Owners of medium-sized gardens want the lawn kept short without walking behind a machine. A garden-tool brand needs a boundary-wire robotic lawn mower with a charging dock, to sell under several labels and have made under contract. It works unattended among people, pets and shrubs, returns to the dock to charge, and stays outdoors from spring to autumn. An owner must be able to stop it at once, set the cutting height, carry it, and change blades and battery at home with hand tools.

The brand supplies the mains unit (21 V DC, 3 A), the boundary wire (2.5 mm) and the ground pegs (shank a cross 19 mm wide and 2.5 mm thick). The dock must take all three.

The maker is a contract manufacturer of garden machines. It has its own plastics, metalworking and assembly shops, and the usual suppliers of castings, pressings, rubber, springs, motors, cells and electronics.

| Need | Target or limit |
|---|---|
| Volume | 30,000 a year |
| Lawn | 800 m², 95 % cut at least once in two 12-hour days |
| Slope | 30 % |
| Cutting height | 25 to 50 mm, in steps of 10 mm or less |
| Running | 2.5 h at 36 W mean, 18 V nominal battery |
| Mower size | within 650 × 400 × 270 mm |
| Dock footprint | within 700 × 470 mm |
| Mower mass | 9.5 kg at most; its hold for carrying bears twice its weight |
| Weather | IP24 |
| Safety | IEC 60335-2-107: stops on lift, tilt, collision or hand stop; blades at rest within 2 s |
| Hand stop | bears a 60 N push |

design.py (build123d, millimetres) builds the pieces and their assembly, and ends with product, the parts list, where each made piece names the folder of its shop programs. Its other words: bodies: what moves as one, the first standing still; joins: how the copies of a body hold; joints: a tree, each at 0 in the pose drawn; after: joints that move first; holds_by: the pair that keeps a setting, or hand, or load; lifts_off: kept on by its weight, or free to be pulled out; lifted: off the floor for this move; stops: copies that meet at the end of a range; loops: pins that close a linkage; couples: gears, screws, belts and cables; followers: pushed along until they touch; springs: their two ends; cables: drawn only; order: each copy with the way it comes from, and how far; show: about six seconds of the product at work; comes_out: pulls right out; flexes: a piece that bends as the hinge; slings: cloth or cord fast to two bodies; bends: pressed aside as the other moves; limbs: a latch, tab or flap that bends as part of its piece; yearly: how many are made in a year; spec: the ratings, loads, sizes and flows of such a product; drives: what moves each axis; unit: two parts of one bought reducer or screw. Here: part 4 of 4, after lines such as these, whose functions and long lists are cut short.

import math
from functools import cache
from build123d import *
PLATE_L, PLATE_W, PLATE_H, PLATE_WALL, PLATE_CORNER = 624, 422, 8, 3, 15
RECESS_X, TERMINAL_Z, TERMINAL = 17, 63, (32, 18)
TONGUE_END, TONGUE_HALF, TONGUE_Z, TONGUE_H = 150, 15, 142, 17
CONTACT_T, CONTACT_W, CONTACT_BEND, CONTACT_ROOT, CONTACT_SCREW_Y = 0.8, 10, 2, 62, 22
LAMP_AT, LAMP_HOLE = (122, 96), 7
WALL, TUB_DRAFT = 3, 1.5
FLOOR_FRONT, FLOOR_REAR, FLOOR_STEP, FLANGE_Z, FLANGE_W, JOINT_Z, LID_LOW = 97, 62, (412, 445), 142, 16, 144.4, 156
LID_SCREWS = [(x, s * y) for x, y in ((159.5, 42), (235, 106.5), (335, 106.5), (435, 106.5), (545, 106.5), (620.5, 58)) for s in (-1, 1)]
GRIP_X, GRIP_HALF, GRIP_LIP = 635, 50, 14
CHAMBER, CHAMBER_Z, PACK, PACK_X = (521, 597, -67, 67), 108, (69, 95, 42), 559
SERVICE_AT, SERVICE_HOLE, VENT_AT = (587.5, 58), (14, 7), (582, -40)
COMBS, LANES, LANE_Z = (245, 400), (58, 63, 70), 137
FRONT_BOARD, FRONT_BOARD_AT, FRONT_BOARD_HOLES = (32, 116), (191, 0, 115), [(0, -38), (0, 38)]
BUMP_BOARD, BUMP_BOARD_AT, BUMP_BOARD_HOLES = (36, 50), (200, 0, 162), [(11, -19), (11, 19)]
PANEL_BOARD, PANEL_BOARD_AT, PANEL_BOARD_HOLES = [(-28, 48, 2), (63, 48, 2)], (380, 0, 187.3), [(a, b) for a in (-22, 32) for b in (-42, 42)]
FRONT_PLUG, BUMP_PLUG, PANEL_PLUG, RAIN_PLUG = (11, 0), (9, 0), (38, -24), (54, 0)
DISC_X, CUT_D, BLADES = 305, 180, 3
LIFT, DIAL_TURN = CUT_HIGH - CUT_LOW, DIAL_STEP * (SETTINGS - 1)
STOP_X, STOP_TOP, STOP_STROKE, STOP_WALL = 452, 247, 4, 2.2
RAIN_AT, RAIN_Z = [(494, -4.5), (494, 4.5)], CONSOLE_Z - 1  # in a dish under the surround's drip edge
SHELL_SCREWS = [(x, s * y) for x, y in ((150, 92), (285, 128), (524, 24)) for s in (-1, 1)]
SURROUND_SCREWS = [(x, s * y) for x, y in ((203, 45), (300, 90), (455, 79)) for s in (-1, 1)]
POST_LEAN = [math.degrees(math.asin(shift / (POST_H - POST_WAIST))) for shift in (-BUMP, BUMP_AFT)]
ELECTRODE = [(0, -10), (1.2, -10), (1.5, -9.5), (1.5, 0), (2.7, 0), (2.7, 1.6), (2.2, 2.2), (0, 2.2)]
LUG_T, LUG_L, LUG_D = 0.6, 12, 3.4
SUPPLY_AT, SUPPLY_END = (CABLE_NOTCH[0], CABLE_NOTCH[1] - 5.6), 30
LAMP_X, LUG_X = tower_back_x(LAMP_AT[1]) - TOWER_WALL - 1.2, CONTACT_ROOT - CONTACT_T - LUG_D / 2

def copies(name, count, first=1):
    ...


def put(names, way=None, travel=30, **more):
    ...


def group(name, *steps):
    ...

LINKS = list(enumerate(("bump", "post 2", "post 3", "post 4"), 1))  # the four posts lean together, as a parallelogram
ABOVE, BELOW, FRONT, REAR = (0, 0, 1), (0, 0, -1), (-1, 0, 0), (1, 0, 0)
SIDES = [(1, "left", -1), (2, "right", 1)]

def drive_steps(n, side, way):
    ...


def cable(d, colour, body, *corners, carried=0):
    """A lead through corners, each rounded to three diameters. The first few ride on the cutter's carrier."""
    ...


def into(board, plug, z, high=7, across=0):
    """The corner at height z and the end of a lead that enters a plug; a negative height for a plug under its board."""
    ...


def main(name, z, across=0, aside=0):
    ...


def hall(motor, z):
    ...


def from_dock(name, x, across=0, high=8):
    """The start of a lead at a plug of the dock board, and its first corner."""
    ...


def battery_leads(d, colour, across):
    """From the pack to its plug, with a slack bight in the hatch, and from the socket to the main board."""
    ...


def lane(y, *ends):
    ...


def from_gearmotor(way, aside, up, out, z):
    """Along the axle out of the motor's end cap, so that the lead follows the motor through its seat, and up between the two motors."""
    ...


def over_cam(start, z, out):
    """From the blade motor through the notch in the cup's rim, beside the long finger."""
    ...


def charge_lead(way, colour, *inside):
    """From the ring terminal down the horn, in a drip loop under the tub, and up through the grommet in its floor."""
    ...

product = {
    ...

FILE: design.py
    # Rails. Battery: 18 V (21 V full), 10 A fuse, through a latching plug under the hatch and the main switch, a MOSFET that the power key turns
    # on and the controller holds; switched off, the drives are dead and the board draws nothing. Charge: 21 V 3 A from the mains unit, through
    # the dock board's 4 A fuse, the contacts, a Schottky diode and a MOSFET. 5 V 1 A: TPS5430, for the motors' Hall sensors, fed by battery or
    # dock through a diode each, so that the dock wakes a flat mower. 3.3 V 0.5 A: AMS1117, for logic, sensors, display and radio. 12 V 0.1 A:
    # L78L12, for the gate driver.
    # Motors, each on a VH plug for the phases and a PH plug for the Hall sensors. Wheels: one L6234 each (4 A) over the heat sink; at 0.04 N m
    # an ampere they take 1.1 A rated (1.2 W lost) and 1.9 A at the peak. Disc: a DRV8300 and six MOSFETs of 8 milliohms (19 A); at 0.05 N m an
    # ampere it takes 3.4 A rated (0.3 W lost) and 5 A at the peak. The low three brake it in 0.5 s by shorting the phases, with 15 A at first.
    # An INA180 reads its shunt of 10 milliohms, and gives the controller 0.5 V an ampere.
    # Stop. Two channels, each with a Hall switch at the button (panel lead), one at the caster (front leads) and a flip-flop. A pressed button,
    # a lifted nose, a lost magnet or a broken lead clears the flip-flop; either one turns the wheels' drivers off and brakes the disc, without
    # the controller, and only the start key sets them again. The controller reads all four switches.
    # Sensors. Wire coils: front leads. Cover shift: bump leads. Rain: two leads to the panel board. Tilt: on the main board. Pack temperature:
    # third battery lead. Dock: a DRV8870 pulses the boundary wire at the terminal, and the lamp shows when its shunt sees no current.
    # Only the bump and panel leads reach the lid. They lie in no comb, and their bights let it be lifted 150 mm to unplug them.
    # Each motor, board and socket lead holds several cores, and their plugs on the boards aren't drawn
    "cables": [
        *(lead for cores in ((2.3, "red", 4), (2.3, "black", 0), (1.2, "white", -4)) for lead in battery_leads(*cores)),
        cable(1.8, "black", "chassis", (*SERVICE_AT, CHAMBER_Z + 11), (*SERVICE_AT, 138), *main("service", 138)),
        *(cable(3.6, "black", "chassis", *from_gearmotor(way, 11, 5, 12, 145.5), *main(side, 145.5)) for _, side, way in SIDES),
        *(cable(2.4, "grey", "chassis", *from_gearmotor(way, 4, 12, 8, 140), *hall(side, 140)) for _, side, way in SIDES),
        cable(3, "black", "chassis", *over_cam(15, 185.9, 52), *lane(LANES[0], 372, 412), (445, -15, 150), *main("blade", 150), carried=4),
        cable(1.8, "grey", "chassis", *over_cam(11, 188.4, 56), *lane(LANES[1], 372, 415), (452, -15, 136), (512, -15, 136), *hall("blade", 137), carried=4),
        # supply pair and signal cores of the front board, and of the bump board
        *(cable(2.2, colour, "chassis", *into(FRONT_BOARD_AT, (FRONT_PLUG[0], y), z)[::-1], (202, -out, z), *lane(-out, 232, 490), (570, y - 29, 147), *main("front", 147, aside=y))
          for colour, y, z, out in (("black", -1.5, 131, LANES[1]), ("grey", 1.5, 134, LANES[0]))),
        *(cable(2.2, colour, "chassis", *into(BUMP_BOARD_AT, (BUMP_PLUG[0], y), z, -7)[::-1], (198, -out, z), (412, -out, 147), (436, -out, 95), (456, -out, 147), *main("bump", 147, aside=y))
          for colour, y, z, out in (("black", -1.5, 148, 83), ("grey", 1.5, 145, 80))),
        cable(3.6, "grey", "chassis", *into(PANEL_BOARD_AT, PANEL_PLUG, 108, -7)[::-1], (442, -34, 108), (442, -34, 166), (492, -30, 166), (512, 2, 149.5), *main("panel", 149.5)),
        *(cable(1.2, "blue", "chassis", (x, y, RAIN_Z + ELECTRODE[0][1]), (x, y, 173), *into(PANEL_BOARD_AT, (RAIN_PLUG[0], math.copysign(1, y)), 173, -7)) for x, y in RAIN_AT),
        charge_lead(-1, "black", (490, -LANES[2], LANE_Z)),
        charge_lead(1, "red", (412, LANES[2], LANE_Z), (460, LANES[2], 122), (460, -87, 122), (470, -87, 144), (528, -87, 144)),
        cable(3.6, "black", "dock", *from_dock("supply", 50), (50, *SUPPLY_AT), (SUPPLY_END, *SUPPLY_AT)),
        *(cable(2.2, colour, "dock", *from_dock("contacts", 43, 4 * way), (43, way * 50, TONGUE_Z), (LUG_X, way * 50, TONGUE_Z), (LUG_X, way * (CONTACT_SCREW_Y + LUG_L), TONGUE_Z)) for way, colour in ((-1, "black"), (1, "red"))),
        *(cable(1.6, colour, "dock", *from_dock("loop", 42, 1.25 * way), (42, 6.5 * way, TERMINAL_Z), (RECESS_X + 9, 6.5 * way, TERMINAL_Z)) for way, colour in ((-1, "red"), (1, "black"))),
        *(cable(1.2, colour, "dock", *from_dock("lamp", 56, way, 0), (56, LAMP_AT[0], LAMP_AT[1] + way), (LAMP_X - 4, LAMP_AT[0], LAMP_AT[1] + way)) for way, colour in ((-1, "black"), (1, "red"))),
    ],
    "order": [
        put("Dock plate-1"),
        group("tower back", put("Tower back-1"), *(put(f"Dock contact-{n}", path=[[0, -way * 5.5, 0], [-100, 0, 0]]) for n, _, way in SIDES),
              put(copies("Contact terminal", 2), FRONT), put(copies("Contact screw", 2), FRONT), put("Lamp holder-1", REAR), put("Loop lamp-1", FRONT)),
        group("tower", put("Tower-1"), put(copies("Tower cap", 2), ABOVE), put(copies("Cap screw", 2), BELOW), put("Loop terminal-1", FRONT), put("Supply socket-1", BELOW),
              put("Dock board-1", REAR, 70), put(copies("Dock board screw", 4), REAR), put("@tower back", REAR, 60), put(copies("Tower screw", 4), REAR, 60)),
        put("@tower", ABOVE), put(copies("Foot screw", 2), ABOVE), put(copies("Front screw", 2), BELOW),
        group("caster", put("Caster fork-1"), put("Caster stem-1", path=[[0, 0, -58], [-60, 0, 0]]), put("Caster wheel-1", BELOW, 50), put("Caster axle-1", (0, 1, 0), 45), put("Axle clip-1", REAR)),
        group("nose", put("Nose bracket-1"), put("Stem bush-1", BELOW), put("Stem bush-2", ABOVE, 50), put(copies("Charging plate", 2), ABOVE), put(copies("Plate terminal", 2), ABOVE), put(copies("Plate screw", 2), ABOVE),
              put("@caster", BELOW, 50), put("Stem clip-1", REAR), put("Lift magnet-1", ABOVE), put("Stem clip-2", REAR)),
        group("main board", put("Main board-1"), put("Heat sink-1", BELOW)),
        group("strap", put("Battery strap-1"), put("Battery pad-1", ABOVE)),
        group("panel", put("Panel board-1"), put("Display-1", ABOVE)),
        group("button", put("Stop button-1"), put(copies("Stop insert", 2), BELOW)),
        group("lid", put("Lid-1"), put("Vent-1", ABOVE), put(copies("Rain electrode", 2), ABOVE), put("Stop spring-1", ABOVE), put("@button", ABOVE, 65), put(copies("Stop washer", 2), BELOW),
              put(copies("Stop magnet", 2), BELOW), put(copies("Stop screw", 2), BELOW), put(copies("Guide cap", 2), BELOW), put("Key mat-1", BELOW), put("@panel", BELOW, 70), put(copies("Panel board screw", 4), BELOW),
              put("Display pane-1", ABOVE), put("Keypad-1", ABOVE), put("Bump board-1", BELOW), put(copies("Bump board screw", 2), BELOW),
              put("Cam yoke-1", BELOW, 75), put("Dial O-ring-1", ABOVE), put("Height dial-1", ABOVE), put("Dial screw-1", BELOW, 75), put("Float spring-1", BELOW, 60)),
        group("disc", put("Blade disc-1"), put(copies("Insert", BLADES), BELOW), put(copies("Blade", BLADES), BELOW), put(copies("Blade screw", BLADES), BELOW)),
        group("surround", put("Surround-1"), put("Light bar-1", BELOW)),
        group("cover", put("Skirt-1"), put(copies("Bump magnet", 2), BELOW), put(copies("Magnet screw", 2), BELOW), put("Top shell-1", ABOVE, 140), put(copies("Shell screw", len(SHELL_SCREWS)), BELOW), put("@surround", ABOVE, 50), put(copies("Surround screw", len(SURROUND_SCREWS)), BELOW)),
        group("mower", put("Tub-1"), put(["Service socket-1", "Battery socket-1"], BELOW, 60), put(copies("Grommet", 2), ABOVE),
              put("Height cam-1", ABOVE, 55), put("Detent spring-1", ABOVE, 90), put("Detent screw-1", ABOVE), put("Motor cup-1", ABOVE, 115), put("Motor O-ring-1", ABOVE, 110), put(["Blade motor-1", "Blade motor rotor-1"], ABOVE, 125),
              put("Bellows-1", BELOW, 45), put("Bellows ring-1", BELOW, 45), put(copies("Bellows screw", 4), BELOW), put("Guard-1", BELOW), put(copies("Motor sleeve", 4), BELOW), put(copies("Motor screw", 4), BELOW),
              put("Disc hub-1", BELOW), put("@disc", BELOW), put("Disc washer-1", BELOW), put("Disc screw-1", BELOW),
              put("@nose", BELOW, 70), put(copies("Bracket screw", 4), BELOW),
              put("@main board", ABOVE, 40), put("Front board-1", ABOVE, 40), put(copies("Main board screw", 4) + copies("Front board screw", 2), ABOVE),
              *(step for side in SIDES for step in drive_steps(*side)),
              put("Gasket-1", ABOVE), put("@lid", ABOVE, 80), put(copies("Lid screw", len(LID_SCREWS)), ABOVE),
              put("Battery-1", BELOW, 55), put("Battery plug-1", BELOW, 55), put("@strap", BELOW), put(copies("Strap screw", 2), BELOW), put("Hatch seal-1", BELOW), put("Hatch-1", BELOW), put(copies("Hatch screw", 4), BELOW),
              put(copies("Cover post", 4), ABOVE), put(copies("Post washer", 8), ABOVE), put(copies("Post screw", 8), ABOVE),
              *(put([f"Ball stud-{n}", f"Ball socket-{n}"], ABOVE) for n, _ in LINKS), put("@cover", ABOVE, 200)),
        put("@mower", REAR, 120),
    ],
    "show": [
        {"move": {"travel": 100, "left wheel": 56, "right wheel": 56, "caster wheel": 164}, "seconds": 1.5},
        {"move": {"height dial": DIAL_TURN}, "seconds": 1.2},
        {"move": {"blade disc": 1080, "travel": 40, "left wheel": 22, "right wheel": 22, "caster wheel": 66}, "seconds": 1.6, "steady": True},
        {"move": {"blade disc": 1260, "bump": POST_LEAN[1]}, "seconds": 0.3, "steady": True},
        {"move": {"blade disc": 1800, "bump": 0, "travel": 100, "left wheel": 56, "right wheel": 56, "caster wheel": 164, "caster.turn": 180}, "seconds": 1.2, "steady": True},
        {"move": {"stop": STOP_STROKE}, "seconds": 0.4},
    ],
    "spec": {
        "grams": 9600,
        "size": [None, PLATE_W, PLATE_H + 240], "volts": 18, "watts": 36, "run_hours": 2.5,
        "ip": 24,  # an estimate: it stands rain, but may not be hosed
        "work": [{"drive": "height dial", "by": "hand", "out": "cutting height", "travel": LIFT}],
        "loads": [{"joint": "stop", "newtons": 60}, {"joint": "height dial", "newton_metres": 3}, *({"joint": f"{side} wheel", "newton_metres": 6} for _, side, _ in SIDES),
                  {"on": "Tub-1", "newtons": 160, "way": [1, 0, 0], "at": [GRIP_X - WALL, 0, FLANGE_Z - WALL - GRIP_LIP / 2]}],  # twice its weight, on the handle
    },
}
